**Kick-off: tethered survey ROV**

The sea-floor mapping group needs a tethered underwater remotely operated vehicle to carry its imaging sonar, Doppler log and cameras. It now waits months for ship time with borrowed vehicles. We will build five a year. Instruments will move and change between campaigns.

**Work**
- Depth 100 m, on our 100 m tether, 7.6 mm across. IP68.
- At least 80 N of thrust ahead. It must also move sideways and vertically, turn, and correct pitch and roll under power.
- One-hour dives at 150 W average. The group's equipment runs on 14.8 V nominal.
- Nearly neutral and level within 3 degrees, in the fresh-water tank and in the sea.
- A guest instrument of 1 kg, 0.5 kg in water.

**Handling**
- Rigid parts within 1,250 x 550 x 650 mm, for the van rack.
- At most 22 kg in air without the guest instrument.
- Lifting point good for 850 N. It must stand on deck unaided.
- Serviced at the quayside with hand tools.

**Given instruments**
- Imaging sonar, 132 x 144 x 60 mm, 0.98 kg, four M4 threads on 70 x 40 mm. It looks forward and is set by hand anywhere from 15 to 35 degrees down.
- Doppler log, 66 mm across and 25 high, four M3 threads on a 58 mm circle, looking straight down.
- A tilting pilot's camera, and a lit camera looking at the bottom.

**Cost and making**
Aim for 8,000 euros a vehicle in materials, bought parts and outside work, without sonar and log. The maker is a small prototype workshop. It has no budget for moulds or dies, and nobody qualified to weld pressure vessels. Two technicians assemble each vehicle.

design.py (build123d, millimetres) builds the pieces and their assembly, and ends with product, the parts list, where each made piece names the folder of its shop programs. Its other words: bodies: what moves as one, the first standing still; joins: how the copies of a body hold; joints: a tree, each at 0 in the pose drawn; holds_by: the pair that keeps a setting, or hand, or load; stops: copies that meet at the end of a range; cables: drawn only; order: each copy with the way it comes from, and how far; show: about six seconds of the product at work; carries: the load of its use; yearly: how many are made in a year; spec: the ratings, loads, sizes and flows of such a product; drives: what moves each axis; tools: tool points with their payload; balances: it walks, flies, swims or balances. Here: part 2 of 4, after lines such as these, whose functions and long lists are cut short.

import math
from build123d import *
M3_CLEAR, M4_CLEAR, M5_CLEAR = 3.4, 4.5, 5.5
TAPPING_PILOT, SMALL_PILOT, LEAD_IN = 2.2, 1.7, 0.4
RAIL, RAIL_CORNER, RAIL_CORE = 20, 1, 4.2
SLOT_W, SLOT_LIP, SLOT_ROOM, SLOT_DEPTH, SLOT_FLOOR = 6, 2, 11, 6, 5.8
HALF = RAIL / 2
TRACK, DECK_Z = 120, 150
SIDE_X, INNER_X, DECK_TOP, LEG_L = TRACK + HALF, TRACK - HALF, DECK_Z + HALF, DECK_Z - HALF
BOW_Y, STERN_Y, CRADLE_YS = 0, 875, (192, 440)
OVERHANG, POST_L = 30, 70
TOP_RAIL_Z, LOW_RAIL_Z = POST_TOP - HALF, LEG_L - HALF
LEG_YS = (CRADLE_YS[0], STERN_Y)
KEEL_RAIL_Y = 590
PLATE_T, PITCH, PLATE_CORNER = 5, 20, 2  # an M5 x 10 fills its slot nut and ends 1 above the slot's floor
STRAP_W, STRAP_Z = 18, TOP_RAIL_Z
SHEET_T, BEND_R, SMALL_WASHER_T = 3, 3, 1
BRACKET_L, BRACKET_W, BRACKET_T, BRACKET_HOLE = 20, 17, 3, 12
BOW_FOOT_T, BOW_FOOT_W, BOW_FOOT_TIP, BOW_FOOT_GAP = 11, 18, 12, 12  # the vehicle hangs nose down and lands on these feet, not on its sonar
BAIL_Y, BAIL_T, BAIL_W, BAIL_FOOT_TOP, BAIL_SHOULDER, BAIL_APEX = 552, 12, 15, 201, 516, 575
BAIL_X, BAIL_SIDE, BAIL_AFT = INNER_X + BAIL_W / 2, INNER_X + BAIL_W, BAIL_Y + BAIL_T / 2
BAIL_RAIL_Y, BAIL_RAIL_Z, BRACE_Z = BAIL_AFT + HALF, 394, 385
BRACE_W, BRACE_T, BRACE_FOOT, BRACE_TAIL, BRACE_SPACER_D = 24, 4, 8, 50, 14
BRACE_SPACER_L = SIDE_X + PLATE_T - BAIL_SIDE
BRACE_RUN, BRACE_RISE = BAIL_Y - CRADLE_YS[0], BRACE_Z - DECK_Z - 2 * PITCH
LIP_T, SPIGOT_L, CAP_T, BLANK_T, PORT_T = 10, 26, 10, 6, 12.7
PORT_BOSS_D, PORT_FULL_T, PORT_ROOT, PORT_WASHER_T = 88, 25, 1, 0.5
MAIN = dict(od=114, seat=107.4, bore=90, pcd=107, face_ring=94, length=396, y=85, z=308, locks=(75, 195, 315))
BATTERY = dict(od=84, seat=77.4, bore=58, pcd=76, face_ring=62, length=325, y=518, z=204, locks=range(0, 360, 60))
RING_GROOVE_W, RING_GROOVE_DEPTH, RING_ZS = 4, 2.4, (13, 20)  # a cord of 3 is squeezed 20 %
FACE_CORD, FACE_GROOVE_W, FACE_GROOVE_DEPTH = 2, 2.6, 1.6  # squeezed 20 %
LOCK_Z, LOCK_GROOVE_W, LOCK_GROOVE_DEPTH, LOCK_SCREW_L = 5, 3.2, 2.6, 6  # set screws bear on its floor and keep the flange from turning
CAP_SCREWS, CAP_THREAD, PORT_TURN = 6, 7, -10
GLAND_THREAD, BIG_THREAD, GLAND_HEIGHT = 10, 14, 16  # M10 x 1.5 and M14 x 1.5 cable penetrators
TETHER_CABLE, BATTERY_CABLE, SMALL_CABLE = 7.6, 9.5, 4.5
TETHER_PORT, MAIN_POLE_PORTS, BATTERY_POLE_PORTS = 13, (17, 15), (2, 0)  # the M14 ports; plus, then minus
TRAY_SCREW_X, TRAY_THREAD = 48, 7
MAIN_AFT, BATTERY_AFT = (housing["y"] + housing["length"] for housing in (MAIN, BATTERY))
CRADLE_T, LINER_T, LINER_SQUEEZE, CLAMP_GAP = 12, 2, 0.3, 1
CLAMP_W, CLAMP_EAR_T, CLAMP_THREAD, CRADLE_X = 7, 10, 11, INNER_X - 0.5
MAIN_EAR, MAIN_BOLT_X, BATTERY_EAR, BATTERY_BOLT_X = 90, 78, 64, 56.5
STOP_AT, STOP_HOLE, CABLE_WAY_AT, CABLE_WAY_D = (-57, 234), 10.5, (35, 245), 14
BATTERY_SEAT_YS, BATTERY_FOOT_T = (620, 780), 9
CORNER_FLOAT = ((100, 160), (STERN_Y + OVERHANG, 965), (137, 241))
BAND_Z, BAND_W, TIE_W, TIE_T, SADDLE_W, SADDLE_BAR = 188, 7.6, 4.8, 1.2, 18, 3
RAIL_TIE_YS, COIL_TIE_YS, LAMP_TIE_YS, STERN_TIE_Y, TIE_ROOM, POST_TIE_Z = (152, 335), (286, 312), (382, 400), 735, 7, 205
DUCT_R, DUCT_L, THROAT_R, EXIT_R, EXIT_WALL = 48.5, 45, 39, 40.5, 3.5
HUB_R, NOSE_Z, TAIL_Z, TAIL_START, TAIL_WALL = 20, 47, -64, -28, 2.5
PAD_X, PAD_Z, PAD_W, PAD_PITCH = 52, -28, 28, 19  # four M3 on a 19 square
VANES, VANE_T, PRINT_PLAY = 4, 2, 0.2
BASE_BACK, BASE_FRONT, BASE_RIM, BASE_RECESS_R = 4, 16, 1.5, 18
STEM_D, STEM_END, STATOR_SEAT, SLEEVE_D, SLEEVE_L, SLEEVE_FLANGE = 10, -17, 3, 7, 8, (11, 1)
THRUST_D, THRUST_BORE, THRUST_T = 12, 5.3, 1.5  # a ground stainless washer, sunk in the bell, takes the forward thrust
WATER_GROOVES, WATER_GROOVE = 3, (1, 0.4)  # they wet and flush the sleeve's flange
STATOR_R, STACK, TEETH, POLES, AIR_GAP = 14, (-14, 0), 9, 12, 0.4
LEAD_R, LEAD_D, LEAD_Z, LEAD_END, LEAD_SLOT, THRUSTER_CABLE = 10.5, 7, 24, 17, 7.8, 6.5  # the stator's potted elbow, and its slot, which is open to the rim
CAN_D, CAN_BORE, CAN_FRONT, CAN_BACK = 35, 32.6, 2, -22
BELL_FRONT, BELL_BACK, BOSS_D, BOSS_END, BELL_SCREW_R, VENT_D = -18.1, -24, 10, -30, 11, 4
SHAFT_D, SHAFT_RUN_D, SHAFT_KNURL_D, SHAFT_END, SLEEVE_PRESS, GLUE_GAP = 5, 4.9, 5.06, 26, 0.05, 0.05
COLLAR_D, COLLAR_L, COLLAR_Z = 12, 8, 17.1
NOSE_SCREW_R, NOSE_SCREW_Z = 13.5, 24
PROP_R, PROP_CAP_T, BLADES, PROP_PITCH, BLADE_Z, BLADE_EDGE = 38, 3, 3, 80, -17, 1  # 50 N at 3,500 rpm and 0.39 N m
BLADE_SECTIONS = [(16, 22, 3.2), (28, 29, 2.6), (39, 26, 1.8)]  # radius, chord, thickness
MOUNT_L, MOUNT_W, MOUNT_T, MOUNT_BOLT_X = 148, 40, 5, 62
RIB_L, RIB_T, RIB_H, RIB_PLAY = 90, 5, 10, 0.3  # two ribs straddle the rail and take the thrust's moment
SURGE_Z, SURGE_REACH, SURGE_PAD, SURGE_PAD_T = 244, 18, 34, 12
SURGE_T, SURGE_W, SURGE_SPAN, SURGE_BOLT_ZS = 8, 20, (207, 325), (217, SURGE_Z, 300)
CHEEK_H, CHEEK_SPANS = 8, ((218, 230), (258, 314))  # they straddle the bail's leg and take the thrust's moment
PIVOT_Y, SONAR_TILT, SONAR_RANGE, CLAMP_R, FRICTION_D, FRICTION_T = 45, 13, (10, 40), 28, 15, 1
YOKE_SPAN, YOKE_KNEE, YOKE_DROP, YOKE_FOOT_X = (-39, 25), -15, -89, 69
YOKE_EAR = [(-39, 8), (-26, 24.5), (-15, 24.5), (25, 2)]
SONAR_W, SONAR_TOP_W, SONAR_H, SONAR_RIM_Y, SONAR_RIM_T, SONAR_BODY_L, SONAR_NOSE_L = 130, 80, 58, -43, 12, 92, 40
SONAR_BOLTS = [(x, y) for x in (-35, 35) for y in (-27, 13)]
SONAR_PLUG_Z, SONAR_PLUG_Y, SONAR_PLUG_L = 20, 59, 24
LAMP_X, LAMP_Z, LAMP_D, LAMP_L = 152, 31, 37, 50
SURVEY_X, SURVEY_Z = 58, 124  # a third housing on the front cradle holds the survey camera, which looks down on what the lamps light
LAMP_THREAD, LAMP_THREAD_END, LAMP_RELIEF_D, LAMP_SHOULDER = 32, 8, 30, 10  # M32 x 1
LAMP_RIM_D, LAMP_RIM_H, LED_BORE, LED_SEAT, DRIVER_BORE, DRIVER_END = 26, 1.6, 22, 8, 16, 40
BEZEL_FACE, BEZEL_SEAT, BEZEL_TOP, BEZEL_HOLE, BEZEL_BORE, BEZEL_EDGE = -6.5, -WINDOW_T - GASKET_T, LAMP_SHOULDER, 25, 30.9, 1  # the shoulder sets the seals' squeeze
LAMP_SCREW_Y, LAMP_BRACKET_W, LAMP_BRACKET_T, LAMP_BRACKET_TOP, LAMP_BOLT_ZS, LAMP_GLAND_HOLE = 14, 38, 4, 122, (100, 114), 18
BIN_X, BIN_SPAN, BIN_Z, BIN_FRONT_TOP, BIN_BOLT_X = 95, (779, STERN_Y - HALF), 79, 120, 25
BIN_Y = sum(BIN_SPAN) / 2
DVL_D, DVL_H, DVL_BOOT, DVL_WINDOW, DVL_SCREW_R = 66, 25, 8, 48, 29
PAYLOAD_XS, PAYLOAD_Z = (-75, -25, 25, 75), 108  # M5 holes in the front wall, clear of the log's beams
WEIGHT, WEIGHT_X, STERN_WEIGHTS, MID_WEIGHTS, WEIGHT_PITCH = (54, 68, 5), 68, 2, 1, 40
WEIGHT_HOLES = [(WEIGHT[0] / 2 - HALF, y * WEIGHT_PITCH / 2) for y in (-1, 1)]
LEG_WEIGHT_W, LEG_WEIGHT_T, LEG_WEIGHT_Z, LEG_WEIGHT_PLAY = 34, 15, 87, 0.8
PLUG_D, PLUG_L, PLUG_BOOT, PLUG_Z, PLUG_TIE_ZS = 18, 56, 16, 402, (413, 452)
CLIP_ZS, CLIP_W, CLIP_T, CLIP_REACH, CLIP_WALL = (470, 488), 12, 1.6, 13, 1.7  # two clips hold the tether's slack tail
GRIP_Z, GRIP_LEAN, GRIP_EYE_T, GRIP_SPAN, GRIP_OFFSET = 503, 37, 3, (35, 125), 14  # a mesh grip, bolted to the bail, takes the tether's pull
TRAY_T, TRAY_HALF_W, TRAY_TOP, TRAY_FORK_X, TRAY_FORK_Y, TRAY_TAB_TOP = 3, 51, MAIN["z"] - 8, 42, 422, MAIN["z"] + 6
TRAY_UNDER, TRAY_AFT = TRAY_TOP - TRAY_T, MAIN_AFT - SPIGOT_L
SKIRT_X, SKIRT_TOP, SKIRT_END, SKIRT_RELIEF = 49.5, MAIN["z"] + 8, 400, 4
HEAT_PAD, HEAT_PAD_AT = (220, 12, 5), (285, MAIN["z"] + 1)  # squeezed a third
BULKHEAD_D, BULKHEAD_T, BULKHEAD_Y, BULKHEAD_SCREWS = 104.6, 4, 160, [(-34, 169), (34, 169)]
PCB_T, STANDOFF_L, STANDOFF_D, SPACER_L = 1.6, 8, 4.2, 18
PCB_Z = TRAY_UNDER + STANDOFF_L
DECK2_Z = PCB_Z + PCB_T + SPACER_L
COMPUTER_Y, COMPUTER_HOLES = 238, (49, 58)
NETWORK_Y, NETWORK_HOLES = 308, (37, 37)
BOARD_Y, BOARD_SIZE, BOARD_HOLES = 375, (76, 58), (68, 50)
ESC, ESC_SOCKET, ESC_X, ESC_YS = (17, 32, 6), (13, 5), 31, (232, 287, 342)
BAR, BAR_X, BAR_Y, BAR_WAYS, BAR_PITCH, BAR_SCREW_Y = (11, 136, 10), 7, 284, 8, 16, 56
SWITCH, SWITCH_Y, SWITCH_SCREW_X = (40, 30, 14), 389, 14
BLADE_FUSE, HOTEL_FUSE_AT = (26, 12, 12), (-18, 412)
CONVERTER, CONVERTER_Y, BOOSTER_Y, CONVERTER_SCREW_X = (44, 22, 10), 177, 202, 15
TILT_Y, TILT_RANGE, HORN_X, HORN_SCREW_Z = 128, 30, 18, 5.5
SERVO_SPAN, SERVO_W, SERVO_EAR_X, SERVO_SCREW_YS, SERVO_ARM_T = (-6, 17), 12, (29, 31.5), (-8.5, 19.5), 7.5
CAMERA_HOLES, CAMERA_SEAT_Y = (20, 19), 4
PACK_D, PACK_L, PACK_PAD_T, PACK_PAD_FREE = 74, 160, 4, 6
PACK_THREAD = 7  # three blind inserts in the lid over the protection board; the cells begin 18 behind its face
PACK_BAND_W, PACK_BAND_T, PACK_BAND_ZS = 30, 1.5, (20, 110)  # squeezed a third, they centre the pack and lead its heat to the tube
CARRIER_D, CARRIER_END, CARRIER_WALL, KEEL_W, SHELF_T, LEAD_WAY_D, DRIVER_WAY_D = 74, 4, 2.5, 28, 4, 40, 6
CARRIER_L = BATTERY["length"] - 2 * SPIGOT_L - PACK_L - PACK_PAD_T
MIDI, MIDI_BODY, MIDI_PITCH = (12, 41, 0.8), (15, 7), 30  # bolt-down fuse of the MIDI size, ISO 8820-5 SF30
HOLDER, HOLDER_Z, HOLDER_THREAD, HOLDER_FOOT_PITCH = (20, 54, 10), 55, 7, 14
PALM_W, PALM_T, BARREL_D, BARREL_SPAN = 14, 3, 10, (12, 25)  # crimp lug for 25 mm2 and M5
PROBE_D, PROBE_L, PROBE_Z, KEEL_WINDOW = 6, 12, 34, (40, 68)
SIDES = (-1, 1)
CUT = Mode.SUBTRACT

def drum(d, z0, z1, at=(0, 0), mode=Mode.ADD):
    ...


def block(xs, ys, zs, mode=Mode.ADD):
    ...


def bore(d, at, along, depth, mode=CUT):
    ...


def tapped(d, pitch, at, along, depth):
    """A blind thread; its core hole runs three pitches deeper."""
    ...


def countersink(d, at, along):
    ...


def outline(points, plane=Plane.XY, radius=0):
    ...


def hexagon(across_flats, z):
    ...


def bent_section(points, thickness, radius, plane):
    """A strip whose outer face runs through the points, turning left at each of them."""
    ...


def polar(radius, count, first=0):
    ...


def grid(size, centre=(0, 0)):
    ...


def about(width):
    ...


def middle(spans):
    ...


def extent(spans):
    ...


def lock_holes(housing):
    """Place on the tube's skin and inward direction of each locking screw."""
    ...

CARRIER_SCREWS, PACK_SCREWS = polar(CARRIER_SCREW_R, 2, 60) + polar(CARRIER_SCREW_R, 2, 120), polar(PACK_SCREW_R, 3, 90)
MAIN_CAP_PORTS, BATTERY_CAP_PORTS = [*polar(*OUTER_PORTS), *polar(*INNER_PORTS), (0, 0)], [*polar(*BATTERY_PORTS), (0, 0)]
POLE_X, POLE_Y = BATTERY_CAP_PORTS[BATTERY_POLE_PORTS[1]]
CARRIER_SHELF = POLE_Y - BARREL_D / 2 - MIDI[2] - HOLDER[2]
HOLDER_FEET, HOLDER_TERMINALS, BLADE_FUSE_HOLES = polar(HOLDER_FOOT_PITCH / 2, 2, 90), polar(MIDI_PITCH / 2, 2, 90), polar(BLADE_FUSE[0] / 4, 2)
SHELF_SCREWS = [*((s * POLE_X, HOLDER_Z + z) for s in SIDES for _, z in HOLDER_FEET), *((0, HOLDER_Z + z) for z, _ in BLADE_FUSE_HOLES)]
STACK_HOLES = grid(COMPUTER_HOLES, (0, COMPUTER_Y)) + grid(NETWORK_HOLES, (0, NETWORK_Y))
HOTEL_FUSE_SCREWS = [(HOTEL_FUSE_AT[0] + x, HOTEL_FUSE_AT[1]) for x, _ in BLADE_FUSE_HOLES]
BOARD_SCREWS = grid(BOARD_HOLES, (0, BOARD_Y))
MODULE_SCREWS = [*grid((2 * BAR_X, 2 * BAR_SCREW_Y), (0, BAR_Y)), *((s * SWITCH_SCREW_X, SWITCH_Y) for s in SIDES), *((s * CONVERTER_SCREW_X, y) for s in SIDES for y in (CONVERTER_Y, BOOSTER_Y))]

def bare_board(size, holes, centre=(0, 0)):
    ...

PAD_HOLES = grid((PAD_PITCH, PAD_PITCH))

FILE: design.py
def make_nose_cone():
    shoulder, spigot = BASE_FRONT + BASE_RIM + PRINT_PLAY, BASE_RECESS_R - PRINT_PLAY
    with BuildPart() as cone:
        with BuildSketch(Plane.XZ):
            with BuildLine():
                Polyline((0, NOSE_Z), (0, BASE_FRONT), (spigot, BASE_FRONT), (spigot, shoulder), (HUB_R, shoulder), (HUB_R, 21))
                Spline((HUB_R, 21), (14.5, 37), (0, NOSE_Z), tangents=((0, 1), (-1, 0)))
            make_face()
        revolve(axis=Axis.Z)
        drum(COLLAR_D + 5, BASE_FRONT, 36, mode=CUT)
        block(about(LEAD_SLOT), (0, HUB_R), (BASE_FRONT, LEAD_Z + LEAD_D / 2 + 1), CUT)
        block(about(5), (-HUB_R, 0), (BASE_FRONT, BASE_FRONT + 4), CUT)  # drain
        for at in polar(NOSE_SCREW_R, 2):
            drum(3.2, BASE_FRONT, NOSE_SCREW_Z, at, CUT)
            drum(6.2, NOSE_SCREW_Z, NOSE_Z, at, CUT)
    return cone.part


def blade_section(r, chord, thickness):
    """A lens with blunt edges, set to the pitch at that radius."""
    pitch_angle = math.degrees(math.atan(PROP_PITCH / (2 * math.pi * r)))
    with BuildSketch(Plane((r, 0, BLADE_Z), x_dir=(0, 1, 0), z_dir=(1, 0, 0)).rotated((pitch_angle, 0, 0))) as section:
        with BuildLine():
            for s in SIDES:
                ThreePointArc((s * chord / 2, s * BLADE_EDGE / 2), (0, s * thickness / 2), (-s * chord / 2, s * BLADE_EDGE / 2))
                Line((s * chord / 2, -BLADE_EDGE / 2), (s * chord / 2, BLADE_EDGE / 2))
        make_face()
    return section.sketch


def blade():
    sections = [blade_section(*row) for row in BLADE_SECTIONS]
    with BuildPart() as wing:
        loft(sections)
        drum(2 * PROP_R, -DUCT_L, 0, mode=Mode.INTERSECT)
    return wing.part


def make_right_propeller():
    wing = blade()
    with BuildPart() as propeller:
        drum(2 * HUB_R, BELL_BACK - PROP_CAP_T, BASE_BACK - 1)
        with PolarLocations(0, BLADES):
            add(wing)
        drum(CAN_D + 0.5, BELL_BACK, BASE_BACK, mode=CUT)
        countersink(CAN_D + 2, (0, 0, BASE_BACK - 1), (0, 0, -1))
        Hole(BOSS_D / 2 + PRINT_PLAY)
        with PolarLocations(BELL_SCREW_R, 2):
            Hole(M3_CLEAR / 2)
        with PolarLocations(BELL_SCREW_R, 2, 90):
            Hole(VENT_D / 2)
    return propeller.part


def make_left_propeller():
    right = make_right_propeller()
    with BuildPart() as propeller:
        mirror(right, Plane.XZ)
    return propeller.part


BELL_SPIGOT_R, THRUST_SEAT, THRUST_WASHER_D = (CAN_BORE - GLUE_GAP) / 2, BELL_FRONT - THRUST_T, THRUST_D - 2 * GLUE_GAP
BELL_SECTION = [(BELL_SPIGOT_R - LEAD_IN, BELL_FRONT), (BELL_SPIGOT_R, BELL_FRONT - LEAD_IN), (BELL_SPIGOT_R, CAN_BACK), (CAN_D / 2, CAN_BACK),
                (CAN_D / 2, BELL_BACK), (BOSS_D / 2, BELL_BACK), (BOSS_D / 2, BOSS_END + LEAD_IN), (BOSS_D / 2 - LEAD_IN, BOSS_END)]


def make_rotor_bell():
    with BuildPart() as bell:
        revolve(outline([(SHAFT_D / 2, BELL_FRONT), *BELL_SECTION, (SHAFT_D / 2, BOSS_END)], Plane.XZ), Axis.Z)
        drum(THRUST_D, THRUST_SEAT, BELL_FRONT, mode=CUT)
        with PolarLocations(BELL_SCREW_R, 2):
            Hole(3 / 2)
        with PolarLocations(BELL_SCREW_R, 2, 90):
            Hole(VENT_D / 2)
    return bell.part


def make_thrust_washer():
    with BuildPart() as washer:
        drum(THRUST_WASHER_D, 0, THRUST_T)
        Hole(THRUST_BORE / 2)
    return washer.part


SHAFT_SECTION = [(SHAFT_RUN_D / 2 - LEAD_IN, SHAFT_END), (SHAFT_RUN_D / 2, SHAFT_END - LEAD_IN), (SHAFT_RUN_D / 2, BELL_FRONT - 0.5),
                 (SHAFT_KNURL_D / 2, BELL_FRONT - 1), (SHAFT_KNURL_D / 2, BOSS_END)]


def make_shaft():  # its end in the bell is knurled
    with BuildPart() as shaft:
        revolve(outline([(0, SHAFT_END), *SHAFT_SECTION, (0, BOSS_END)], Plane.XZ), Axis.Z)
    return shaft.part


def make_collar():
    with BuildPart() as collar:
        drum(COLLAR_D, 0, COLLAR_L)
        chamfer(collar.edges().sort_by(Axis.Z)[-1], LEAD_IN)
        Hole(SHAFT_D / 2)
        bore(3, (0, 0, COLLAR_L / 2), (0, -1, 0), COLLAR_D)
    return collar.part


def make_thruster_plate():
    """Its back, which lies on the rail, is z = 0. The second set of holes takes a thruster that lies along the rail."""
    with BuildPart() as plate:
        with BuildSketch():
            Ellipse(MOUNT_L / 2, MOUNT_W / 2)
            with Locations((-MOUNT_BOLT_X, 0), (MOUNT_BOLT_X, 0)):
                Circle(M5_CLEAR / 2, mode=CUT)
            with Locations((36, 0)):
                SlotOverall(26, 16, mode=CUT)
        extrude(amount=MOUNT_T)
        fillet(plate.faces().sort_by(Axis.Z)[-1].outer_wire().edges(), 1.5)
        for s in SIDES:
            block(about(RIB_L), (s * (HALF + RIB_PLAY), s * (HALF + RIB_PLAY + RIB_T)), (-RIB_H, 0))
        for at in {*PAD_HOLES, *grid((PAD_PITCH, PAD_PITCH), (-PAD_PITCH, 0))}:
            drum(M3_CLEAR, 0, MOUNT_T, at, CUT)
            drum(6.8, -RIB_H, 0.3, at, CUT)
            countersink(6.8, (*at, 0.3), (0, 0, 1))
    return plate.part


def make_surge_mount():
    """Its back, which lies on the bail's leg, is z = 0; y points up from the thruster's axis."""
    seat = SURGE_REACH - MOUNT_T + 0.3
    with BuildPart() as mount:
        with BuildSketch():
            with Locations((0, sum(SURGE_SPAN) / 2 - SURGE_Z)):
                SlotOverall(SURGE_SPAN[1] - SURGE_SPAN[0], SURGE_W, rotation=90)
        extrude(amount=SURGE_T)
        with BuildSketch(Plane.XY.offset(SURGE_REACH)):
            RectangleRounded(SURGE_PAD, SURGE_PAD, 4.5)
        extrude(amount=-SURGE_PAD_T)
        for s in SIDES:
            for span in CHEEK_SPANS:
                block((s * (BAIL_T / 2 + PRINT_PLAY), s * SURGE_W / 2), [z - SURGE_Z for z in span], (-CHEEK_H, 0))
        for at in PAD_HOLES:
            drum(M3_CLEAR, 0, SURGE_REACH, at, CUT)
            drum(6.8, 0, seat, at, CUT)
            countersink(6.8, (*at, seat), (0, 0, 1))
        for z in SURGE_BOLT_ZS:
            drum(6, 0, SURGE_T, (0, z - SURGE_Z), CUT)
    return mount.part


# ---- Sonar yoke, lamps and stern tray
YOKE_X = INNER_X - FRICTION_T
YOKE_EAR_TOP = max(z for _, z in YOKE_EAR)
YOKE_SECTION = [(-YOKE_X, YOKE_EAR_TOP), (-YOKE_X, YOKE_KNEE), (-YOKE_FOOT_X, YOKE_DROP), (YOKE_FOOT_X, YOKE_DROP), (YOKE_X, YOKE_KNEE), (YOKE_X, YOKE_EAR_TOP)]
SLOT_END_PLAY = math.degrees((M5_CLEAR - 5) / 2 / CLAMP_R)


def yoke_ear_cuts():
    """In the ear's plane: the pivot's hole, the arc slot whose ends stop the tilt, and what lies above the ear's edge."""
    low, high = SONAR_RANGE[0] + SLOT_END_PLAY, SONAR_RANGE[1] - SLOT_END_PLAY
    with BuildSketch() as cuts:
        Circle(M5_CLEAR / 2)
        SlotArc(CenterArc((0, 0), CLAMP_R, 180 - high, high - low, mode=Mode.PRIVATE), M5_CLEAR)
        Polygon(*YOKE_EAR, (YOKE_SPAN[1], 40), (YOKE_SPAN[0], 40), align=None)
    return cuts.sketch


def make_sonar_yoke():
    section = bent_section(YOKE_SECTION, SHEET_T, BEND_R, Plane.XZ.offset(-YOKE_SPAN[1]))
    cuts = Plane.YZ * yoke_ear_cuts()
    with BuildPart() as yoke:
        extrude(section, YOKE_SPAN[1] - YOKE_SPAN[0], dir=(0, -1, 0))
        extrude(cuts, SIDE_X, dir=(1, 0, 0), both=True, mode=CUT)
        for at in SONAR_BOLTS:
            drum(M4_CLEAR, YOKE_DROP, YOKE_DROP + SHEET_T, at, CUT)
    return yoke.part


LAMP_SECTION = [(LAMP_RIM_D / 2, 0), (LAMP_RIM_D / 2, LAMP_RIM_H), (LAMP_THREAD / 2 - 0.6, LAMP_RIM_H), (LAMP_THREAD / 2, LAMP_RIM_H + 0.6), (LAMP_THREAD / 2, LAMP_THREAD_END),
                (LAMP_RELIEF_D / 2, LAMP_THREAD_END), (LAMP_RELIEF_D / 2, LAMP_SHOULDER), (LAMP_D / 2, LAMP_SHOULDER), (LAMP_D / 2, LAMP_L)]
LAMP_SCREWS, LAMP_SCREW_DEPTH = polar(LAMP_SCREW_Y, 2, 90), 7


def make_lamp_body():
    with BuildPart() as body:
        revolve(outline([(0, 0), *LAMP_SECTION, (0, LAMP_L)], Plane.XZ), Axis.Z)
        drum(LED_BORE, 0, LED_SEAT, mode=CUT)
        drum(DRIVER_BORE, LED_SEAT, DRIVER_END, mode=CUT)
        drum(GLAND_THREAD, DRIVER_END, LAMP_L, mode=CUT)
        for at in LAMP_SCREWS:
            tapped(3, 0.5, (*at, LAMP_L), (0, 0, -1), LAMP_SCREW_DEPTH)
    return body.part


def make_lamp_bezel():
    with BuildPart() as bezel:
        drum(LAMP_D, BEZEL_FACE, BEZEL_TOP)
        chamfer(bezel.edges().sort_by(Axis.Z)[0], BEZEL_EDGE)
        Hole(BEZEL_HOLE / 2)
        drum(BEZEL_BORE, BEZEL_SEAT, 0, mode=CUT)
        drum(LAMP_THREAD, 0, BEZEL_TOP, mode=CUT)
        chamfer(bezel.edges().group_by(Axis.Z)[-1].sort_by(SortBy.RADIUS)[0], LEAD_IN)
    return bezel.part


LAMP_REACH, LAMP_TOP = LAMP_X - SIDE_X, LAMP_Z + LAMP_L
LAMP_BRACKET_SECTION = [(0, LAMP_BRACKET_TOP - LAMP_TOP), (0, 0), (LAMP_REACH + 14, 0)]


def make_lamp_bracket():
    """Its heel, between the leg's face and the lamp's top, is the origin."""
    section = bent_section(LAMP_BRACKET_SECTION, LAMP_BRACKET_T, LAMP_BRACKET_T, Plane.XZ)
    top, first_bolt = LAMP_BRACKET_TOP - LAMP_TOP, LAMP_BOLT_ZS[0] - LAMP_TOP
    corners = [outline([(s * LAMP_BRACKET_W / 2, first_bolt), (s * LAMP_BRACKET_W / 2, top), (s * HALF, top)][::s], Plane.YZ) for s in SIDES]
    with BuildPart() as bracket:
        extrude(section, LAMP_BRACKET_W / 2, both=True)
        for corner in corners:
            extrude(corner, LAMP_BRACKET_T, dir=(1, 0, 0), mode=CUT)
        drum(LAMP_GLAND_HOLE, 0, LAMP_BRACKET_T, (LAMP_REACH, 0), CUT)
        for _, y in LAMP_SCREWS:
            drum(M3_CLEAR, 0, LAMP_BRACKET_T, (LAMP_REACH, y), CUT)
        for z in LAMP_BOLT_ZS:
            bore(M5_CLEAR, (0, 0, z - LAMP_TOP), (1, 0, 0), LAMP_BRACKET_T)
    return bracket.part


BIN_SECTION = [(BIN_SPAN[0] - BIN_Y, BIN_FRONT_TOP - BIN_Z), (BIN_SPAN[0] - BIN_Y, 0), (BIN_SPAN[1] - BIN_Y, 0), (BIN_SPAN[1] - BIN_Y, LEG_L - BIN_Z)]
DVL_SCREWS = polar(DVL_SCREW_R, 4, 45)
WEIGHT_BOLTS = [(s * (WEIGHT_X - x), y) for s in SIDES for x, y in WEIGHT_HOLES]
BIN_FLOOR_HOLES = [((0, 0), DVL_WINDOW), *((at, M3_CLEAR) for at in DVL_SCREWS), *((at, M5_CLEAR) for at in WEIGHT_BOLTS)]


def make_stern_tray():
    section = bent_section(BIN_SECTION, SHEET_T, BEND_R, Plane.YZ)
    with BuildPart() as tray:
        extrude(section, BIN_X, both=True)
        for at, d in BIN_FLOOR_HOLES:
            drum(d, 0, SHEET_T, at, CUT)
        for s in SIDES:
            bore(M5_CLEAR, (s * BIN_BOLT_X, BIN_SPAN[1] - BIN_Y, LOW_RAIL_Z - BIN_Z), (0, -1, 0), SHEET_T)
        for x in PAYLOAD_XS:
            bore(M5_CLEAR, (x, BIN_SPAN[0] - BIN_Y, PAYLOAD_Z - BIN_Z), (0, 1, 0), SHEET_T)
    return tray.part


def trim_weight_profile():
    with BuildSketch() as profile:
        RectangleRounded(*WEIGHT[:2], 4)
        with Locations(*WEIGHT_HOLES):
            Circle(M5_CLEAR / 2, mode=CUT)
    return profile.sketch


def make_trim_weight():
    with BuildPart() as weight:
        extrude(trim_weight_profile(), WEIGHT[2])
    return weight.part


# ---- Bought: fasteners and seals
def screw(d, length, head, key, key_depth):
    """head: its half section from the shank outward and up."""
    top = head[-1][1]
    with BuildPart() as bolt:
        revolve(outline([(0, -length), (0.38 * d, -length), (d / 2, 0.12 * d - length), *head, (0, top)], Plane.XZ), Axis.Z)
        extrude(hexagon(key, top), -key_depth, mode=CUT)
    return bolt.part


KEYS = {2: 1.5, 2.5: 2, 3: 2.5, 4: 3, 5: 4}


def make_cap_screw(d, length):
    r = {2: 3.8, 2.5: 4.5, 3: 5.5, 5: 8.5}[d] / 2
    return screw(d, length, [(d / 2, 0), (r, 0), (r, 0.9 * d), (r - 0.08 * d, d)], KEYS[d], 0.55 * d)


def make_button_screw(d, length):
    r, h = 0.95 * d, 0.55 * d
    with BuildPart() as bolt:
        with BuildSketch(Plane.XZ):
            with BuildLine():
                Polyline((0.4 * r, h), (0, h), (0, -length), (0.38 * d, -length), (d / 2, 0.12 * d - length), (d / 2, 0), (r, 0), (r, 0.15 * h))
                ThreePointArc((r, 0.15 * h), (0.73 * r, 0.68 * h), (0.4 * r, h))
            make_face()
        revolve(axis=Axis.Z)
        extrude(hexagon(0.6 * d, h), -0.7 * h, mode=CUT)
    return bolt.part


def make_countersunk_screw(d, length):
    return screw(d, length, [(d / 2, -0.62 * d), (1.12 * d, 0)], 0.6 * d, 0.4 * d)


def make_tapping_screw(d, length):
    r, h = 0.95 * d, 0.83 * d
    with BuildPart() as bolt:
        revolve(outline([(0, -length), (0.1 * d, -length), (d / 2, 0.8 * d - length), (d / 2, 0), (r, 0), (r, 0.6 * h), (0.65 * r, h), (0, h)], Plane.XZ), Axis.Z)
        with PolarLocations(0, 2, angular_range=180):
            block(about(r), about(0.25 * d), (h / 2, h), CUT)
    return bolt.part


def make_set_screw(length):
    with BuildPart() as grub:
        drum(3, -length, 0)
        chamfer(grub.edges().sort_by(Axis.Z)[0], 0.36)
        extrude(hexagon(1.5, 0), -1.2, mode=CUT)
    return grub.part


def make_sleeve(d, hole, z0, z1):
    with BuildPart() as sleeve:
        drum(d, z0, z1)
        if hole:
            Hole(hole / 2)
    return sleeve.part


def make_nut(d, across_flats, height, collar=0):
    with BuildPart() as nut:
        extrude(hexagon(across_flats, 0), height)
        if collar:
            drum(across_flats - 0.5, height, height + collar)
        Hole(d / 2)
    return nut.part


NUT_TOP, NUT_BOTTOM = -0.3, -5.5


def make_slot_nut():
    """z = 0 is the rail's face, x runs along the slot. Its sprung ball bears on the slot's floor and keeps it where it is put."""
    side = [(2.8, NUT_TOP), (2.8, -SLOT_LIP), (5, -SLOT_LIP), (5, -3.4), (2.9, NUT_BOTTOM)]
    with BuildPart() as nut:
        extrude(outline([*side, *((-y, z) for y, z in side[::-1])], Plane.YZ.offset(-5)), 12, dir=(1, 0, 0))
        with Locations((4.7, 0, 1.5 - SLOT_DEPTH)):
            Sphere(1.5)
        Hole(5 / 2)
    return nut.part


def make_corner_bracket():
    with BuildPart() as bracket:
        extrude(outline([(0, 0), (BRACKET_L, 0), (BRACKET_L, BRACKET_T), (BRACKET_T, BRACKET_L), (0, BRACKET_L)], Plane.XZ), BRACKET_W / 2, both=True)
        block((BRACKET_T, BRACKET_L), about(BRACKET_W - 4), (BRACKET_T, BRACKET_L), CUT)
        drum(M5_CLEAR, 0, BRACKET_T, (BRACKET_HOLE, 0), CUT)
        bore(M5_CLEAR, (0, 0, BRACKET_HOLE), (1, 0, 0), BRACKET_T)
    return bracket.part


def make_o_ring(inside, cord):
    with BuildPart() as ring:
        Torus((inside + cord) / 2, cord / 2)
    return ring.part


def make_spacer():
    with BuildPart() as spacer:
        extrude(hexagon(4.5, 0), SPACER_L)
        drum(2.5, -6, 0)
        drum(2.5, SPACER_L - 7, SPACER_L, mode=CUT)
    return spacer.part


def tie_round(inside, points, width):
    """A cable tie round the sketch, with its head between the first two points."""
    a, b = Vector(*points[0]), Vector(*points[1])
    with BuildPart() as tie:
        with BuildSketch():
            add(inside)
            offset(amount=TIE_T)
            add(inside, mode=CUT)
        extrude(amount=width / 2, both=True)
        with Locations(Plane((a + b) / 2, x_dir=b - a, z_dir=(0, 0, 1))):
            block(about(width + 1), (-5, -TIE_T / 2), about(width + 2))
            block(about(TIE_T), (-14, -5), about(width))
    return tie.part


def make_tie(points, radius, width):
    return tie_round(outline(points, radius=radius), points, width)


def make_float_band():
    x0, x1, depth = CORNER_FLOAT[0][0] - TRACK, CORNER_FLOAT[0][1] - TRACK, extent(CORNER_FLOAT)[1]
    return make_tie([(x1, 0), (x1, depth), (x0, depth), (x0, 0), (-SADDLE_W / 2, -SADDLE_BAR), (SADDLE_W / 2, -SADDLE_BAR)], 4, BAND_W)


def make_rail_tie():
    return make_tie([(HALF, HALF), (-HALF, HALF), (-HALF, -HALF), (HALF, -HALF), (HALF + TIE_ROOM, -2), (HALF + TIE_ROOM, 2)], RAIL_CORNER, TIE_W)


def make_post_tie():
    """Round the stern post, its corner bracket and a cable; x points outboard."""
    inboard, room = HALF + BRACKET_L + 0.5, PLATE_T + TIE_ROOM + 1
    return make_tie([(HALF, HALF), (-inboard, HALF), (-inboard, -HALF), (HALF + room, -HALF), (HALF + room, -2)], RAIL_CORNER, TIE_W)


def make_plug_tie():
    """Round the connector, whose axis is the origin, and the bail's leg."""
    r, x0, x1 = PLUG_D / 2, -BAIL_W / 2, BAIL_W / 2
    arc = [(x / math.cos(math.radians(15)), y / math.cos(math.radians(15))) for x, y in polar(r, 12, 165)[:8]]
    return make_tie([(x1 + 0.1, r + BAIL_T + 0.1), (x0 - 0.1, r + BAIL_T + 0.1), *arc], 0.2, TIE_W)


LEG_TIE_CABLE = (BAIL_W / 2 + SURGE_T / 2, -(SURGE_W + THRUSTER_CABLE) / 2 - 0.1)


def make_leg_tie():
    """Round the bail's leg, the surge mount and a cable in front of it; x points outboard."""
    inner, outer, aft, front = -BAIL_W / 2 - 0.1, BAIL_W / 2 + SURGE_T + 0.1, SURGE_W / 2 + 0.1, -SURGE_W / 2 - TIE_ROOM
    return make_tie([(inner, BAIL_T / 2), (inner, -BAIL_T / 2), (BAIL_W / 2, front), (outer, front), (outer, aft), (BAIL_W / 2 - CHEEK_H, aft)], 0.2, TIE_W)


def make_duct_tie():
    """Round a duct and the thruster's own cable, which lies on the y axis."""
    big, small = DUCT_R + 0.1, THRUSTER_CABLE / 2
    rise = (big - small) / (big + small)
    run = math.sqrt(1 - rise ** 2)
    side = [(big * run, big * rise), (small * run, big + small + small * rise)]
    with BuildSketch() as inside:
        with BuildLine():
            Line(*side)
            ThreePointArc(side[1], (0, big + 2 * small), (-side[1][0], side[1][1]))
            Line(*((-x, y) for x, y in side))
            ThreePointArc(side[0], (0, -big), (-side[0][0], side[0][1]))
        make_face()
    return tie_round(inside.sketch, side, TIE_W)


# ---- Bought: drives
def make_stator():
    with BuildPart() as stator:
        with BuildSketch(Plane.XY.offset(STACK[0])):
            Circle(STATOR_R)
            Circle(STATOR_R - 1.2, mode=CUT)
            with PolarLocations(STATOR_R, TEETH, 90 + 180 / TEETH):
                Rectangle(4, 1.6, mode=CUT)
        extrude(amount=STACK[1] - STACK[0])
        drum(STEM_D + 5, STACK[0] - 2, STATOR_SEAT)
        with PolarLocations(0, TEETH, 90):
            block((7, STATOR_R - 1), about(4.6), (STACK[0] - 2.5, STACK[1] + 2.5))
        drum(LEAD_D, STACK[1] + 2, LEAD_Z + LEAD_D / 2, (0, LEAD_R))  # potted cable entry
        bore(LEAD_D - 0.2, (0, LEAD_R, LEAD_Z), (0, 1, 0), LEAD_END - LEAD_R, Mode.ADD)
        Hole(STEM_D / 2)
    return stator.part


def make_magnet_ring():
    with BuildPart() as ring:
        drum(CAN_D, CAN_BACK, CAN_FRONT)
        Hole(CAN_BORE / 2)
        with BuildSketch(Plane.XY.offset(STACK[0] - 1)):
            Circle(CAN_BORE / 2 + 0.1)
            Circle(STATOR_R + AIR_GAP, mode=CUT)
            with PolarLocations(CAN_BORE / 2, POLES):
                Rectangle(6, 1.4, mode=CUT)
        extrude(amount=STACK[1] - STACK[0] + 2)
    return ring.part


def make_sleeve_bearing():
    with BuildPart() as sleeve:
        drum(SLEEVE_D + SLEEVE_PRESS, -SLEEVE_L, 0)
        drum(SLEEVE_FLANGE[0], 0, SLEEVE_FLANGE[1])
        Hole(SHAFT_D / 2)
        with PolarLocations(0, WATER_GROOVES):
            block((0, SLEEVE_FLANGE[0]), about(WATER_GROOVE[0]), (SLEEVE_FLANGE[1] - WATER_GROOVE[1], SLEEVE_FLANGE[1]), CUT)
    return sleeve.part


def make_servo():
    with BuildPart() as case:
        block((HORN_X + 8, HORN_X + 29.5), SERVO_SPAN, about(SERVO_W))
        block(SERVO_EAR_X, (SERVO_SCREW_YS[0] - 2, SERVO_SCREW_YS[1] + 2), about(SERVO_W))
        bore(11.5, (HORN_X + 4, 0, 0), (1, 0, 0), 4, Mode.ADD)
        bore(4.9, (HORN_X + 4, 0, 0), (1, 0, 0), 8)
        for y in SERVO_SCREW_YS:
            bore(2.4, (SERVO_EAR_X[0], y, 0), (1, 0, 0), 3)
    return case.part


def make_servo_horn():
    with BuildPart() as horn:
        with BuildSketch(Plane.YZ.offset(HORN_X)):
            SlotOverall(17, 7, rotation=90)
        extrude(amount=3.5)
        bore(4.8, (HORN_X, 0, 0), (1, 0, 0), 11.9, Mode.ADD)
        for s in SIDES:
            bore(2, (HORN_X, 0, s * HORN_SCREW_Z), (1, 0, 0), 3.5)
    return horn.part


# ---- Bought: instruments and electrics
def sonar_section(y, inset=0.0, drop=0.0):
    points = [(inset - SONAR_W / 2, inset), (SONAR_W / 2 - inset, inset), (SONAR_TOP_W / 2 - inset, SONAR_H - inset - drop), (inset - SONAR_TOP_W / 2, SONAR_H - inset - drop)]
    with BuildSketch(Plane.XZ.offset(-y)) as section:
        Polygon(*points, align=None)
        fillet(section.vertices().group_by(Axis.Y)[-1], 22)
        fillet(section.vertices().group_by(Axis.Y)[0], 8)
    return section.sketch


def make_sonar_housing():
    aft = SONAR_RIM_Y + SONAR_BODY_L
    with BuildPart() as housing:
        extrude(sonar_section(SONAR_RIM_Y), SONAR_BODY_L - 14, dir=(0, 1, 0))
        loft([sonar_section(aft - 14), sonar_section(aft, 4, 6)])
        bore(18, (0, aft, SONAR_PLUG_Z), (0, 1, 0), SONAR_PLUG_Y - aft + 7, Mode.ADD)  # right-angle plug
        bore(11, (0, SONAR_PLUG_Y, SONAR_PLUG_Z), (-1, 0, 0), SONAR_PLUG_L, Mode.ADD)
        for at in SONAR_BOLTS:
            drum(4, 0, 8, at, CUT)
    return housing.part


def make_sonar_bezel():
    with BuildPart() as bezel:
        extrude(sonar_section(SONAR_RIM_Y, -1), SONAR_RIM_T, dir=(0, -1, 0))
        chamfer(bezel.faces().sort_by(Axis.Y)[0].edges(), 2)
    return bezel.part


def make_sonar_array():
    root = SONAR_RIM_Y - SONAR_RIM_T
    sections = [sonar_section(root, 3), sonar_section(root - 12, 4, 3), sonar_section(root - 22, 7, 10)]
    with BuildPart() as array:
        loft(sections)
        with BuildSketch(Plane.XZ.offset(-root)):
            with Locations((0, 10.5)):
                SlotOverall(119, 27)
        extrude(amount=SONAR_NOSE_L)
        fillet(array.faces().sort_by(Axis.Y)[0].edges(), 2.5)
        with BuildSketch(Plane.XZ.offset(SONAR_NOSE_L - root)):
            with Locations((0, 10.5)):
                RectangleRounded(100, 12, 3)
        extrude(amount=-1, mode=CUT)
    return array.part


def make_doppler_log():
    with BuildPart() as log:
        drum(DVL_D, 0, DVL_H)
        fillet(log.edges().sort_by(Axis.Z)[-1], 3)
        drum(9, DVL_H, DVL_H + DVL_BOOT)
        for at in polar(13, 4):
            drum(17, -2.5, 0, at)
        for at in DVL_SCREWS:
            drum(3, 0, 7, at, CUT)
    return log.part


def make_penetrator(cable, d=GLAND_THREAD):
    """Its seat, with the O-ring in it, is z = 0."""
    with BuildPart() as gland:
        drum(d, -CAP_T - 1, 0)
        drum(d + 6, 0, 2)
        extrude(hexagon(d + 3, 2), 7)
        extrude(hexagon(d + 2, 9), GLAND_HEIGHT - 9)
        Hole(cable / 2)  # its seal closes on the cable's jacket
    return gland.part


def make_clip(cable):
    r = cable / 2 + CLIP_WALL
    with BuildPart() as clip:
        block((-6, CLIP_REACH), about(CLIP_W), (0, CLIP_T))
        bore(2 * r, (CLIP_REACH, -CLIP_W / 2, r), (0, 1, 0), CLIP_W, Mode.ADD)
        bore(cable, (CLIP_REACH, -CLIP_W / 2, r), (0, 1, 0), CLIP_W)  # its lining is squeezed on the jacket
        drum(M5_CLEAR, 0, CLIP_T, mode=CUT)
    return clip.part


def make_tether_grip():
    """Its eye lies on z = 0; the mesh runs along x and closes on the tether as it is pulled."""
    with BuildPart() as grip:
        drum(12, 0, GRIP_EYE_T)
        extrude(outline([(4, 0), (9, 0), (GRIP_SPAN[0] + 4, GRIP_OFFSET - 5), (GRIP_SPAN[0] + 4, GRIP_OFFSET - 3), (GRIP_SPAN[0], GRIP_OFFSET - 3), (8, GRIP_EYE_T), (4, GRIP_EYE_T)], Plane.XZ), 1.5, both=True)
        bore(TETHER_CABLE + 2, (GRIP_SPAN[0], 0, GRIP_OFFSET), (1, 0, 0), GRIP_SPAN[1] - GRIP_SPAN[0], Mode.ADD)
        bore(TETHER_CABLE, (0, 0, GRIP_OFFSET), (1, 0, 0), GRIP_SPAN[1])
        drum(M5_CLEAR, 0, GRIP_EYE_T, mode=CUT)
    return grip.part


def make_charge_socket():
    """With the dummy plug that shuts it for the dive."""
    with BuildPart() as receptacle:
        drum(GLAND_THREAD, -CAP_T - 1, 0)
        extrude(hexagon(14, 0), 7)
        drum(14, 7, 32)
        fillet(receptacle.edges().sort_by(Axis.Z)[-1], 3)
    return receptacle.part


def make_bulkhead_plug(inner_length):
    with BuildPart() as plug:
        drum(GLAND_THREAD, -CAP_T - 1, 0)
        drum(7, -inner_length, 0)
        drum(16, 0, 2)
        extrude(hexagon(14, 2), 5)
        drum(10, 7, 11)
    return plug.part


def make_switch(shank):
    with BuildPart() as switch:
        drum(GLAND_THREAD, -shank, 0)
        drum(16, 0, 3)
        drum(13, 3, 18)
        fillet(switch.edges().sort_by(Axis.Z)[-1], 3)
    return switch.part


def make_tether_connector():
    with BuildPart() as plug:
        drum(PLUG_D, 0, PLUG_L)
        chamfer(plug.edges().filter_by(GeomType.CIRCLE), 2)
        drum(10, -PLUG_BOOT, 0)
        drum(12, PLUG_L, PLUG_L + 6)
    return plug.part


def make_led_module():
    with BuildPart() as module:
        drum(LED_BORE - 0.6, LED_SEAT - PCB_T, LED_SEAT)
        drum(8, LED_SEAT - PCB_T - 3.5, LED_SEAT - PCB_T)
        fillet(module.edges().sort_by(Axis.Z)[0], 3)
        block(about(12), about(6), (LED_SEAT, DRIVER_END - 8))
    return module.part


def make_survey_camera():
    with BuildPart() as camera:
        drum(LED_BORE - 0.6, LED_SEAT - PCB_T, LED_SEAT)
        drum(12, 1, LED_SEAT - PCB_T)
        drum(DRIVER_BORE - 1, LED_SEAT, DRIVER_END - 8)
    return camera.part


def make_camera():
    with BuildPart() as camera:
        block(about(25), (CAMERA_SEAT_Y - 1, CAMERA_SEAT_Y), about(24))
        block(about(14), (-5, CAMERA_SEAT_Y), about(14))
        bore(13, (0, -5, 0), (0, -1, 0), 13, Mode.ADD)
        block(about(9), (CAMERA_SEAT_Y, CAMERA_SEAT_Y + 5), about(5))
        for x, z in grid(CAMERA_HOLES):
            bore(2.4, (x, CAMERA_SEAT_Y, z), (0, -1, 0), 1)
    return camera.part


def make_card(size, holes, parts, centre=(0, 0)):
    """A bought circuit board; parts: x span, y span and height of its sockets and chips."""
    with BuildPart() as card:
        extrude(bare_board(size, holes, centre), PCB_T)
        for xs, ys, height in parts:
            block(xs, ys, (PCB_T, PCB_T + height))
    return card.part


def make_computer():
    return make_card((56, 85), COMPUTER_HOLES, [((-26, -11), (-54, -35), 15), ((-7, 7), (-54, -36), 15), ((10, 26), (-54, -34), 13.5), ((-10, 10), (-6, 14), 6), ((-27, -22), (-25, 25), SPACER_L)], (0, -10))


def make_autopilot():
    return make_card((56, 65), COMPUTER_HOLES, [((13, 21), (-24, 24), 3), ((-21, -13), (-24, 24), 3), ((-5, 5), (-5, 5), 1.5), ((-10, 10), (25, 31), 4)])


def make_ethernet_switch():
    return make_card((45, 45), NETWORK_HOLES, [((-14, 14), (16, 22), 5), ((-14, 14), (-22, -16), 5), ((-7, 7), (-7, 7), 2)])


def make_modem():
    return make_card((45, 45), NETWORK_HOLES, [((-14, 14), (14, 22), 8), ((-14, 14), (-22, -16), 5), ((-13, 13), (-10, 10), 4)])


def make_module(size, holes=(), studs=()):
    """A potted unit that stands on z = 0, with M3 threads in its foot."""
    with BuildPart() as module:
        block(about(size[0]), about(size[1]), (0, size[2]))
        fillet(module.edges().filter_by(Axis.Z), 1.5)
        for at in studs:
            drum(6, size[2], size[2] + 2, at)
        for at in holes:
            drum(3, 0, 6, at, CUT)
    return module.part

def make_battery_pack():
    with BuildPart() as pack:
        drum(PACK_D, 0, PACK_L)
        for at in PACK_SCREWS:
            drum(3, PACK_L - PACK_THREAD, PACK_L, at, CUT)
    return pack.part


def make_holder(bar=0):
    """Two M5 terminals on an insulating foot; bar: the height of the brass bar that joins them, if there is one."""
    foot, top = make_module(HOLDER, HOLDER_FEET), HOLDER[2] + bar
    with BuildPart() as holder:
        add(foot)
        if bar:
            block(about(PALM_W), about(MIDI[1]), (HOLDER[2], top))
        for at in HOLDER_TERMINALS:
            drum(5, HOLDER[2] - HOLDER_THREAD, top, at, CUT)
    return holder.part


def make_fuse():
    with BuildPart() as fuse:
        block(about(MIDI[0]), about(MIDI[1]), (0, MIDI[2]))
        block(about(MIDI[0]), about(MIDI_BODY[0]), (0, MIDI_BODY[1]))
        with Locations(*HOLDER_TERMINALS):
            Hole(M5_CLEAR / 2)
    return fuse.part


def make_cable_lug():
    """Its palm lies on z = 0, and its barrel points along x."""
    with BuildPart() as lug:
        drum(PALM_W, 0, PALM_T)
        block((0, BARREL_SPAN[0] + 2), about(PALM_W), (0, PALM_T))
        bore(BARREL_D, (BARREL_SPAN[0], 0, BARREL_D / 2), (1, 0, 0), BARREL_SPAN[1] - BARREL_SPAN[0], Mode.ADD)
        drum(M5_CLEAR, 0, PALM_T, mode=CUT)
    return lug.part


def make_motor_controller():
    with BuildPart() as controller:
        block(about(ESC[0]), about(ESC[1]), (0, ESC[2]))
        fillet(controller.edges().filter_by(Axis.Z), 1.5)
        block(about(ESC_SOCKET[0]), (-ESC[1] / 2 - ESC_SOCKET[1], 0), (1, ESC[2]))  # three bullet sockets for the motor's cable
    return controller.part


BAR_HOLES, BAR_STUDS = [(0, s * BAR_SCREW_Y) for s in SIDES], [(0, BAR_PITCH * (k - (BAR_WAYS - 1) / 2)) for k in range(BAR_WAYS)]
SWITCH_HOLES, CONVERTER_HOLES = polar(SWITCH_SCREW_X, 2), polar(CONVERTER_SCREW_X, 2)


# ---- Where the copies stand
X, Y, Z = Vector(1, 0, 0), Vector(0, 1, 0), Vector(0, 0, 1)


def place(at, z=Z, x=None):
    return Location(Plane(at, x_dir=x, z_dir=z))


def lifted(spots, height):
    return [p * Pos(0, 0, height) for p in spots]


def on_each(spots, locals_):
    return [p * q for p in spots for q in locals_]


def flat(points, z=0, flip=False):
    return [place((*at, z), -Z if flip else Z, X) for at in points]


def float_place(spans, side, z, x):
    centre = Vector(middle(spans))
    return place(Vector(side * centre.X, centre.Y, centre.Z) - z * (abs(Vector(extent(spans)).dot(z)) / 2), z, x)


places = {}

# Frame
places["Long rail"] = [place((s * TRACK, BOW_Y - OVERHANG, DECK_Z), Y, s * X) for s in SIDES]
places["Cross rail"] = [place((-INNER_X, y, z), X, Y) for y, z in ((BOW_Y, TOP_RAIL_Z), (STERN_Y, TOP_RAIL_Z), (LEG_YS[0], LOW_RAIL_Z), (LEG_YS[1], LOW_RAIL_Z), (KEEL_RAIL_Y, DECK_Z))]
places["Bail rail"] = [place((-BAIL_SIDE, BAIL_RAIL_Y, BAIL_RAIL_Z), X, Y)]
places["End post"] = [place((s * TRACK, y, DECK_TOP), Z, s * X) for s in SIDES for y in (BOW_Y, STERN_Y)]
places["Post"] = [place((s * TRACK, y, DECK_TOP), Z, s * X) for s in SIDES for y in CRADLE_YS]
places["Leg"] = [place((s * TRACK, y, 0), Z, s * X) for s in SIDES for y in LEG_YS]
places["End screw"] = [place((s * (SIDE_X - SLOT_DEPTH), p.position.Y, p.position.Z), s * X) for p in places["Cross rail"] for s in SIDES]
places["Bail"] = [place((0, BAIL_AFT, 0), -Y, X)]
places["Tee plate"] = [place((s * SIDE_X, y, DECK_Z), s * X, s * Y) for s in SIDES for y in (BOW_Y, *CRADLE_YS, BAIL_Y, STERN_Y)]
places["Corner bracket"] = [place((s * TRACK, y + way * HALF, LEG_L), -Z, way * Y) for s in SIDES for y in LEG_YS for way in SIDES]
# Six more keep the cross rails that carry a heave thruster or the stern tray from turning on their end screws
places["Corner bracket"] += [place((s * INNER_X, y, z - HALF), -Z, -s * X) for y, z in ((BOW_Y, TOP_RAIL_Z), (STERN_Y, TOP_RAIL_Z), (STERN_Y, LOW_RAIL_Z)) for s in SIDES]
places["Strap plate"] = [place((s * TRACK, y - HALF, STRAP_Z), -Y, Z) for s in SIDES for y in CRADLE_YS]
places["Brace"] = [place((s * (SIDE_X + PLATE_T), CRADLE_YS[0], DECK_Z + 2 * PITCH), s * X, (0, BRACE_RUN, BRACE_RISE)) for s in SIDES]
places["Brace spacer"] = [place((s * BAIL_SIDE, BAIL_Y, BRACE_Z), s * X) for s in SIDES]
places["Leg weight"] = [place((s * TRACK, LEG_YS[1], LEG_WEIGHT_Z - LEG_WEIGHT_T / 2), Z, s * X) for s in SIDES]
places["Bow foot"] = [place((s * TRACK, BOW_Y, LEG_L), -Z, Y) for s in SIDES]

# Seats of the slot nuts: on a rail's face, z outward, x along the slot
deck_seats = [p * Pos(x, 0) for p in places["Tee plate"] for x in (-PITCH, 0, PITCH)]
upright_seats = {(s, y, k): place((s * SIDE_X, y, DECK_Z + k * PITCH), s * X, Z) for s in SIDES for y in (BOW_Y, *CRADLE_YS, BAIL_Y, STERN_Y) for k in (1, 2)}
brace_seats = [upright_seats.pop((s, CRADLE_YS[0], 2)) for s in SIDES]
bail_seats = [upright_seats.pop((s, BAIL_Y, k)) for s in SIDES for k in (1, 2)]
tee_seats = deck_seats + list(upright_seats.values())
strap_seats = on_each(places["Strap plate"], [Pos(-PITCH, 0), Pos(0, 0)])
bracket_seats = on_each(places["Corner bracket"], [Pos(BRACKET_HOLE, 0), place((0, 0, BRACKET_HOLE), X, Z)])
bail_rail_seats = [place((s * BAIL_X, BAIL_AFT, BAIL_RAIL_Z), -Y, X) for s in SIDES]
leg_weight_seats = on_each(places["Leg weight"], [place((HALF, 0, LEG_WEIGHT_T / 2), X, Z)])
bow_foot_seats = on_each(places["Bow foot"], [Pos(s * PITCH, 0) for s in SIDES])
places["Tee screw"], places["Bail screw"] = lifted(tee_seats, PLATE_T), lifted(bail_seats, PLATE_T)
places["Strap screw"] = lifted(strap_seats, PLATE_T)
places["Cradle screw"] = on_each(places["Strap plate"], [Pos(PITCH, 0, PLATE_T)])
places["Bracket screw"] = lifted(bracket_seats, BRACKET_T)
places["Bail rail washer"], places["Bail rail screw"] = lifted(bail_rail_seats, BAIL_T), lifted(bail_rail_seats, BAIL_T + SMALL_WASHER_T)
places["Brace foot screw"] = lifted(brace_seats, PLATE_T + BRACE_T)
places["Brace head screw"] = lifted(places["Brace spacer"], BRACE_SPACER_L + BRACE_T)
places["Leg weight screw"] = lifted(leg_weight_seats, LEG_WEIGHT_W / 2 - HALF)
places["Bow foot screw"] = lifted(bow_foot_seats, BOW_FOOT_T)

# Cradles
places["Cradle"] = [place((0, y - HALF + CRADLE_T, 0), -Y, X) for y in CRADLE_YS]
places["Main clamp"] = on_each(places["Cradle"], [Pos(0, MAIN["z"])])
places["Battery seat"] = [place((0, y + CRADLE_T / 2, 0), -Y, X) for y in BATTERY_SEAT_YS]
places["Battery clamp"] = on_each(places["Battery seat"], [Pos(0, BATTERY["z"])])
battery_seats = [place((s * TRACK, y, DECK_TOP), Z, Y) for y in BATTERY_SEAT_YS for s in SIDES]
places["Battery seat screw"] = lifted(battery_seats, BATTERY_FOOT_T)
places["Main liner"], places["Battery liner"] = places["Main clamp"], places["Battery clamp"]
clamp_seats = [p * place((s * x, CLAMP_EAR_T + CLAMP_GAP / 2, CRADLE_T / 2), Y, s * X) for name, x in (("Main clamp", MAIN_BOLT_X), ("Battery clamp", BATTERY_BOLT_X)) for p in places[name] for s in SIDES]
places["Clamp screw"] = [p * Pos(0, 0, CLIP_T * (k in (0, 2))) for k, p in enumerate(clamp_seats)]  # the main housing's starboard screws each hold a cable clip
places["Stop switch"] = on_each(places["Cradle"][:1], flat([STOP_AT], CRADLE_T))
places["Stop switch nut"] = on_each(places["Cradle"][:1], flat([STOP_AT], flip=True))

# Housings: the first of each pair is forward
for name, housing, turn in (("Main", MAIN, PORT_TURN), ("Battery", BATTERY, 0)):
    aft = housing["y"] + housing["length"]
    places[f"{name} tube"] = [place((0, aft, housing["z"]), -Y, X)]
    places[f"{name} flange"] = [place((0, housing["y"], housing["z"]), -Y, X) * Rot(0, 0, turn), place((0, aft, housing["z"]), Y, -X)]
    places[f"{name} O-ring"] = on_each(places[f"{name} flange"], [Pos(0, 0, -z) for z in RING_ZS])
    places[f"{name} face ring"] = lifted(places[f"{name} flange"], LIP_T - FACE_GROOVE_DEPTH / 2)
    sunk = (housing["od"] - housing["seat"]) / 2 + LOCK_GROOVE_DEPTH - LOCK_SCREW_L
    places[f"{name} lock screw"] = on_each(places[f"{name} tube"], [place(at + way * sunk, -way) for at, way in lock_holes(housing)])
for name, spot in zip(("Port", "Main cap", "Battery cap", "Blank cap"), lifted(places["Main flange"] + places["Battery flange"], LIP_T)):
    places[name] = [spot]
for name, housing, thickness in (("Port", MAIN, PORT_T + PORT_WASHER_T), ("Main cap", MAIN, CAP_T), ("Blank cap", BATTERY, BLANK_T), ("Battery cap", BATTERY, CAP_T)):
    places[f"{name} screw"] = on_each(places[name], flat(polar(housing["pcd"] / 2, CAP_SCREWS), thickness))
places["Port washer"] = lifted(places["Port screw"], -PORT_WASHER_T)
main_ports, battery_ports = on_each(places["Main cap"], flat(MAIN_CAP_PORTS, CAP_T)), on_each(places["Battery cap"], flat(BATTERY_CAP_PORTS, CAP_T))
places["Lamp body"] = [*(place((s * LAMP_X, LEG_YS[0], LAMP_Z), Z, s * X) for s in SIDES), place((SURVEY_X, CRADLE_YS[0] - HALF - LAMP_REACH, SURVEY_Z), Z, -Y)]
small_ports = dict(zip(("sonar", "stop", "lamp 1", "lamp 2", "log", "battery alarm", "survey camera"), (main_ports[k] for k in (1, 2, 3, 4, 5, 12, 14))))
lamp_glands, alarm_gland = lifted(places["Lamp body"], LAMP_L), battery_ports[1]
places["Thruster penetrator"], places["Tether penetrator"] = main_ports[6:12], [main_ports[TETHER_PORT]]
places["Battery penetrator"] = [*(main_ports[k] for k in MAIN_POLE_PORTS), *(battery_ports[k] for k in BATTERY_POLE_PORTS)]
places["Small penetrator"] = [*lamp_glands, alarm_gland, *small_ports.values()]
places["Vent plug"], places["Pressure sensor"], places["Spare plug"] = [main_ports[0], battery_ports[5]], [main_ports[18]], [main_ports[16]]
places["Charge socket"], places["Relief valve"] = [battery_ports[3]], [battery_ports[6]]
places["Main switch"] = [battery_ports[4]]  # the lowest port, which a hand reaches from under the deck

# In the battery housing: z points forward, at the cap
pack_back = BATTERY_AFT - SPIGOT_L - PACK_PAD_T
places["Pack pad"] = [place((0, pack_back + (PACK_PAD_T + PACK_PAD_FREE) / 2, BATTERY["z"]), -Y, X)]
places["Battery pack"] = [place((0, pack_back, BATTERY["z"]), -Y, X)]
places["Fuse carrier"] = lifted(places["Battery pack"], PACK_L)
places["Pack band"] = on_each(places["Battery pack"], [Pos(0, 0, z) for z in PACK_BAND_ZS])
carrier = places["Fuse carrier"][0]
places["Carrier screw"], places["Pack screw"] = on_each([carrier], flat(CARRIER_SCREWS, CARRIER_L - CARRIER_END, flip=True)), on_each([carrier], flat(PACK_SCREWS, CARRIER_END))
holders = [carrier * place((s * POLE_X, CARRIER_SHELF, HOLDER_Z), Y, X) for s in SIDES]
places["Fuse holder"], places["Minus terminal"], places["Fuse"] = holders[:1], holders[1:], lifted(holders[:1], HOLDER[2])
places["Charge fuse"] = [carrier * place((0, CARRIER_SHELF, HOLDER_Z), Y, Z)]
places["Fuse screw"] = [carrier * place((x, CARRIER_SHELF - SHELF_T, z), -Y) for x, z in SHELF_SCREWS]
places["Cable lug"] = on_each(holders, [place((*at, HOLDER[2] + MIDI[2]), Z, (*at, 0)) for at in HOLDER_TERMINALS])  # of each pair, the first points at the pack
places["Terminal washer"] = lifted(places["Cable lug"], PALM_T)
places["Terminal screw"] = lifted(places["Terminal washer"], SMALL_WASHER_T)

# On the tray
tilt_axis = Pos(0, TILT_Y, MAIN["z"])
places["Tray"] = [Location()]
places["Tray screw"] = [place((s * TRAY_SCREW_X, TRAY_AFT - TRAY_T, MAIN["z"]), -Y) for s in SIDES]
places["Standoff"] = flat(STACK_HOLES + BOARD_SCREWS, TRAY_UNDER)
places["Spacer"] = flat(STACK_HOLES, PCB_Z + PCB_T)
places["Board screw"] = flat(STACK_HOLES, DECK2_Z + PCB_T) + flat(BOARD_SCREWS, PCB_Z + PCB_T)
places["Computer"], places["Autopilot"] = [Pos(0, COMPUTER_Y, PCB_Z)], [Pos(0, COMPUTER_Y, DECK2_Z)]
places["Ethernet switch"], places["Tether modem"] = [Pos(0, NETWORK_Y, PCB_Z)], [Pos(0, NETWORK_Y, DECK2_Z)]
places["Interface board"] = [Pos(0, BOARD_Y, PCB_Z)]
places["Motor controller"] = flat([(s * ESC_X, y) for s in SIDES for y in ESC_YS], TRAY_UNDER, flip=True)
places["Bus bar"] = flat([(s * BAR_X, BAR_Y) for s in SIDES], TRAY_UNDER, flip=True)
for name, y in (("Drive switch", SWITCH_Y), ("Converter", CONVERTER_Y), ("Sonar converter", BOOSTER_Y)):
    places[name] = flat([(0, y)], TRAY_UNDER, flip=True)
places["Hotel fuse"] = flat([HOTEL_FUSE_AT], TRAY_TOP)
places["Heat pad"] = [place((s * SKIRT_X, *HEAT_PAD_AT), s * X, Y) for s in SIDES]
places["Module screw"] = flat(MODULE_SCREWS, TRAY_TOP) + flat(HOTEL_FUSE_SCREWS, TRAY_UNDER, flip=True)
places["Bulkhead screw"] = flat(BULKHEAD_SCREWS, TRAY_TOP)
places["Leak probe"] = [place((0, BULKHEAD_Y, MAIN["z"] - 48), Y, X), carrier * Pos(0, PROBE_D / 2 + CARRIER_WALL - CARRIER_D / 2, PROBE_Z)]
for name in ("Bulkhead", "Tilt servo", "Servo horn", "Camera mount", "Camera"):
    places[name] = [tilt_axis]
places["Servo screw"] = [tilt_axis * place((SERVO_EAR_X[0], y, 0), -X) for y in SERVO_SCREW_YS]
places["Horn screw"] = [tilt_axis * place((HORN_X - 3, 0, s * HORN_SCREW_Z), -X) for s in SIDES]
places["Camera screw"] = [tilt_axis * place((x, CAMERA_SEAT_Y - 1, z), -Y) for x, z in grid(CAMERA_HOLES)]

# Thrusters
THRUSTERS = ("bow heave", "stern heave", "upper sway", "lower sway", "starboard surge", "port surge")
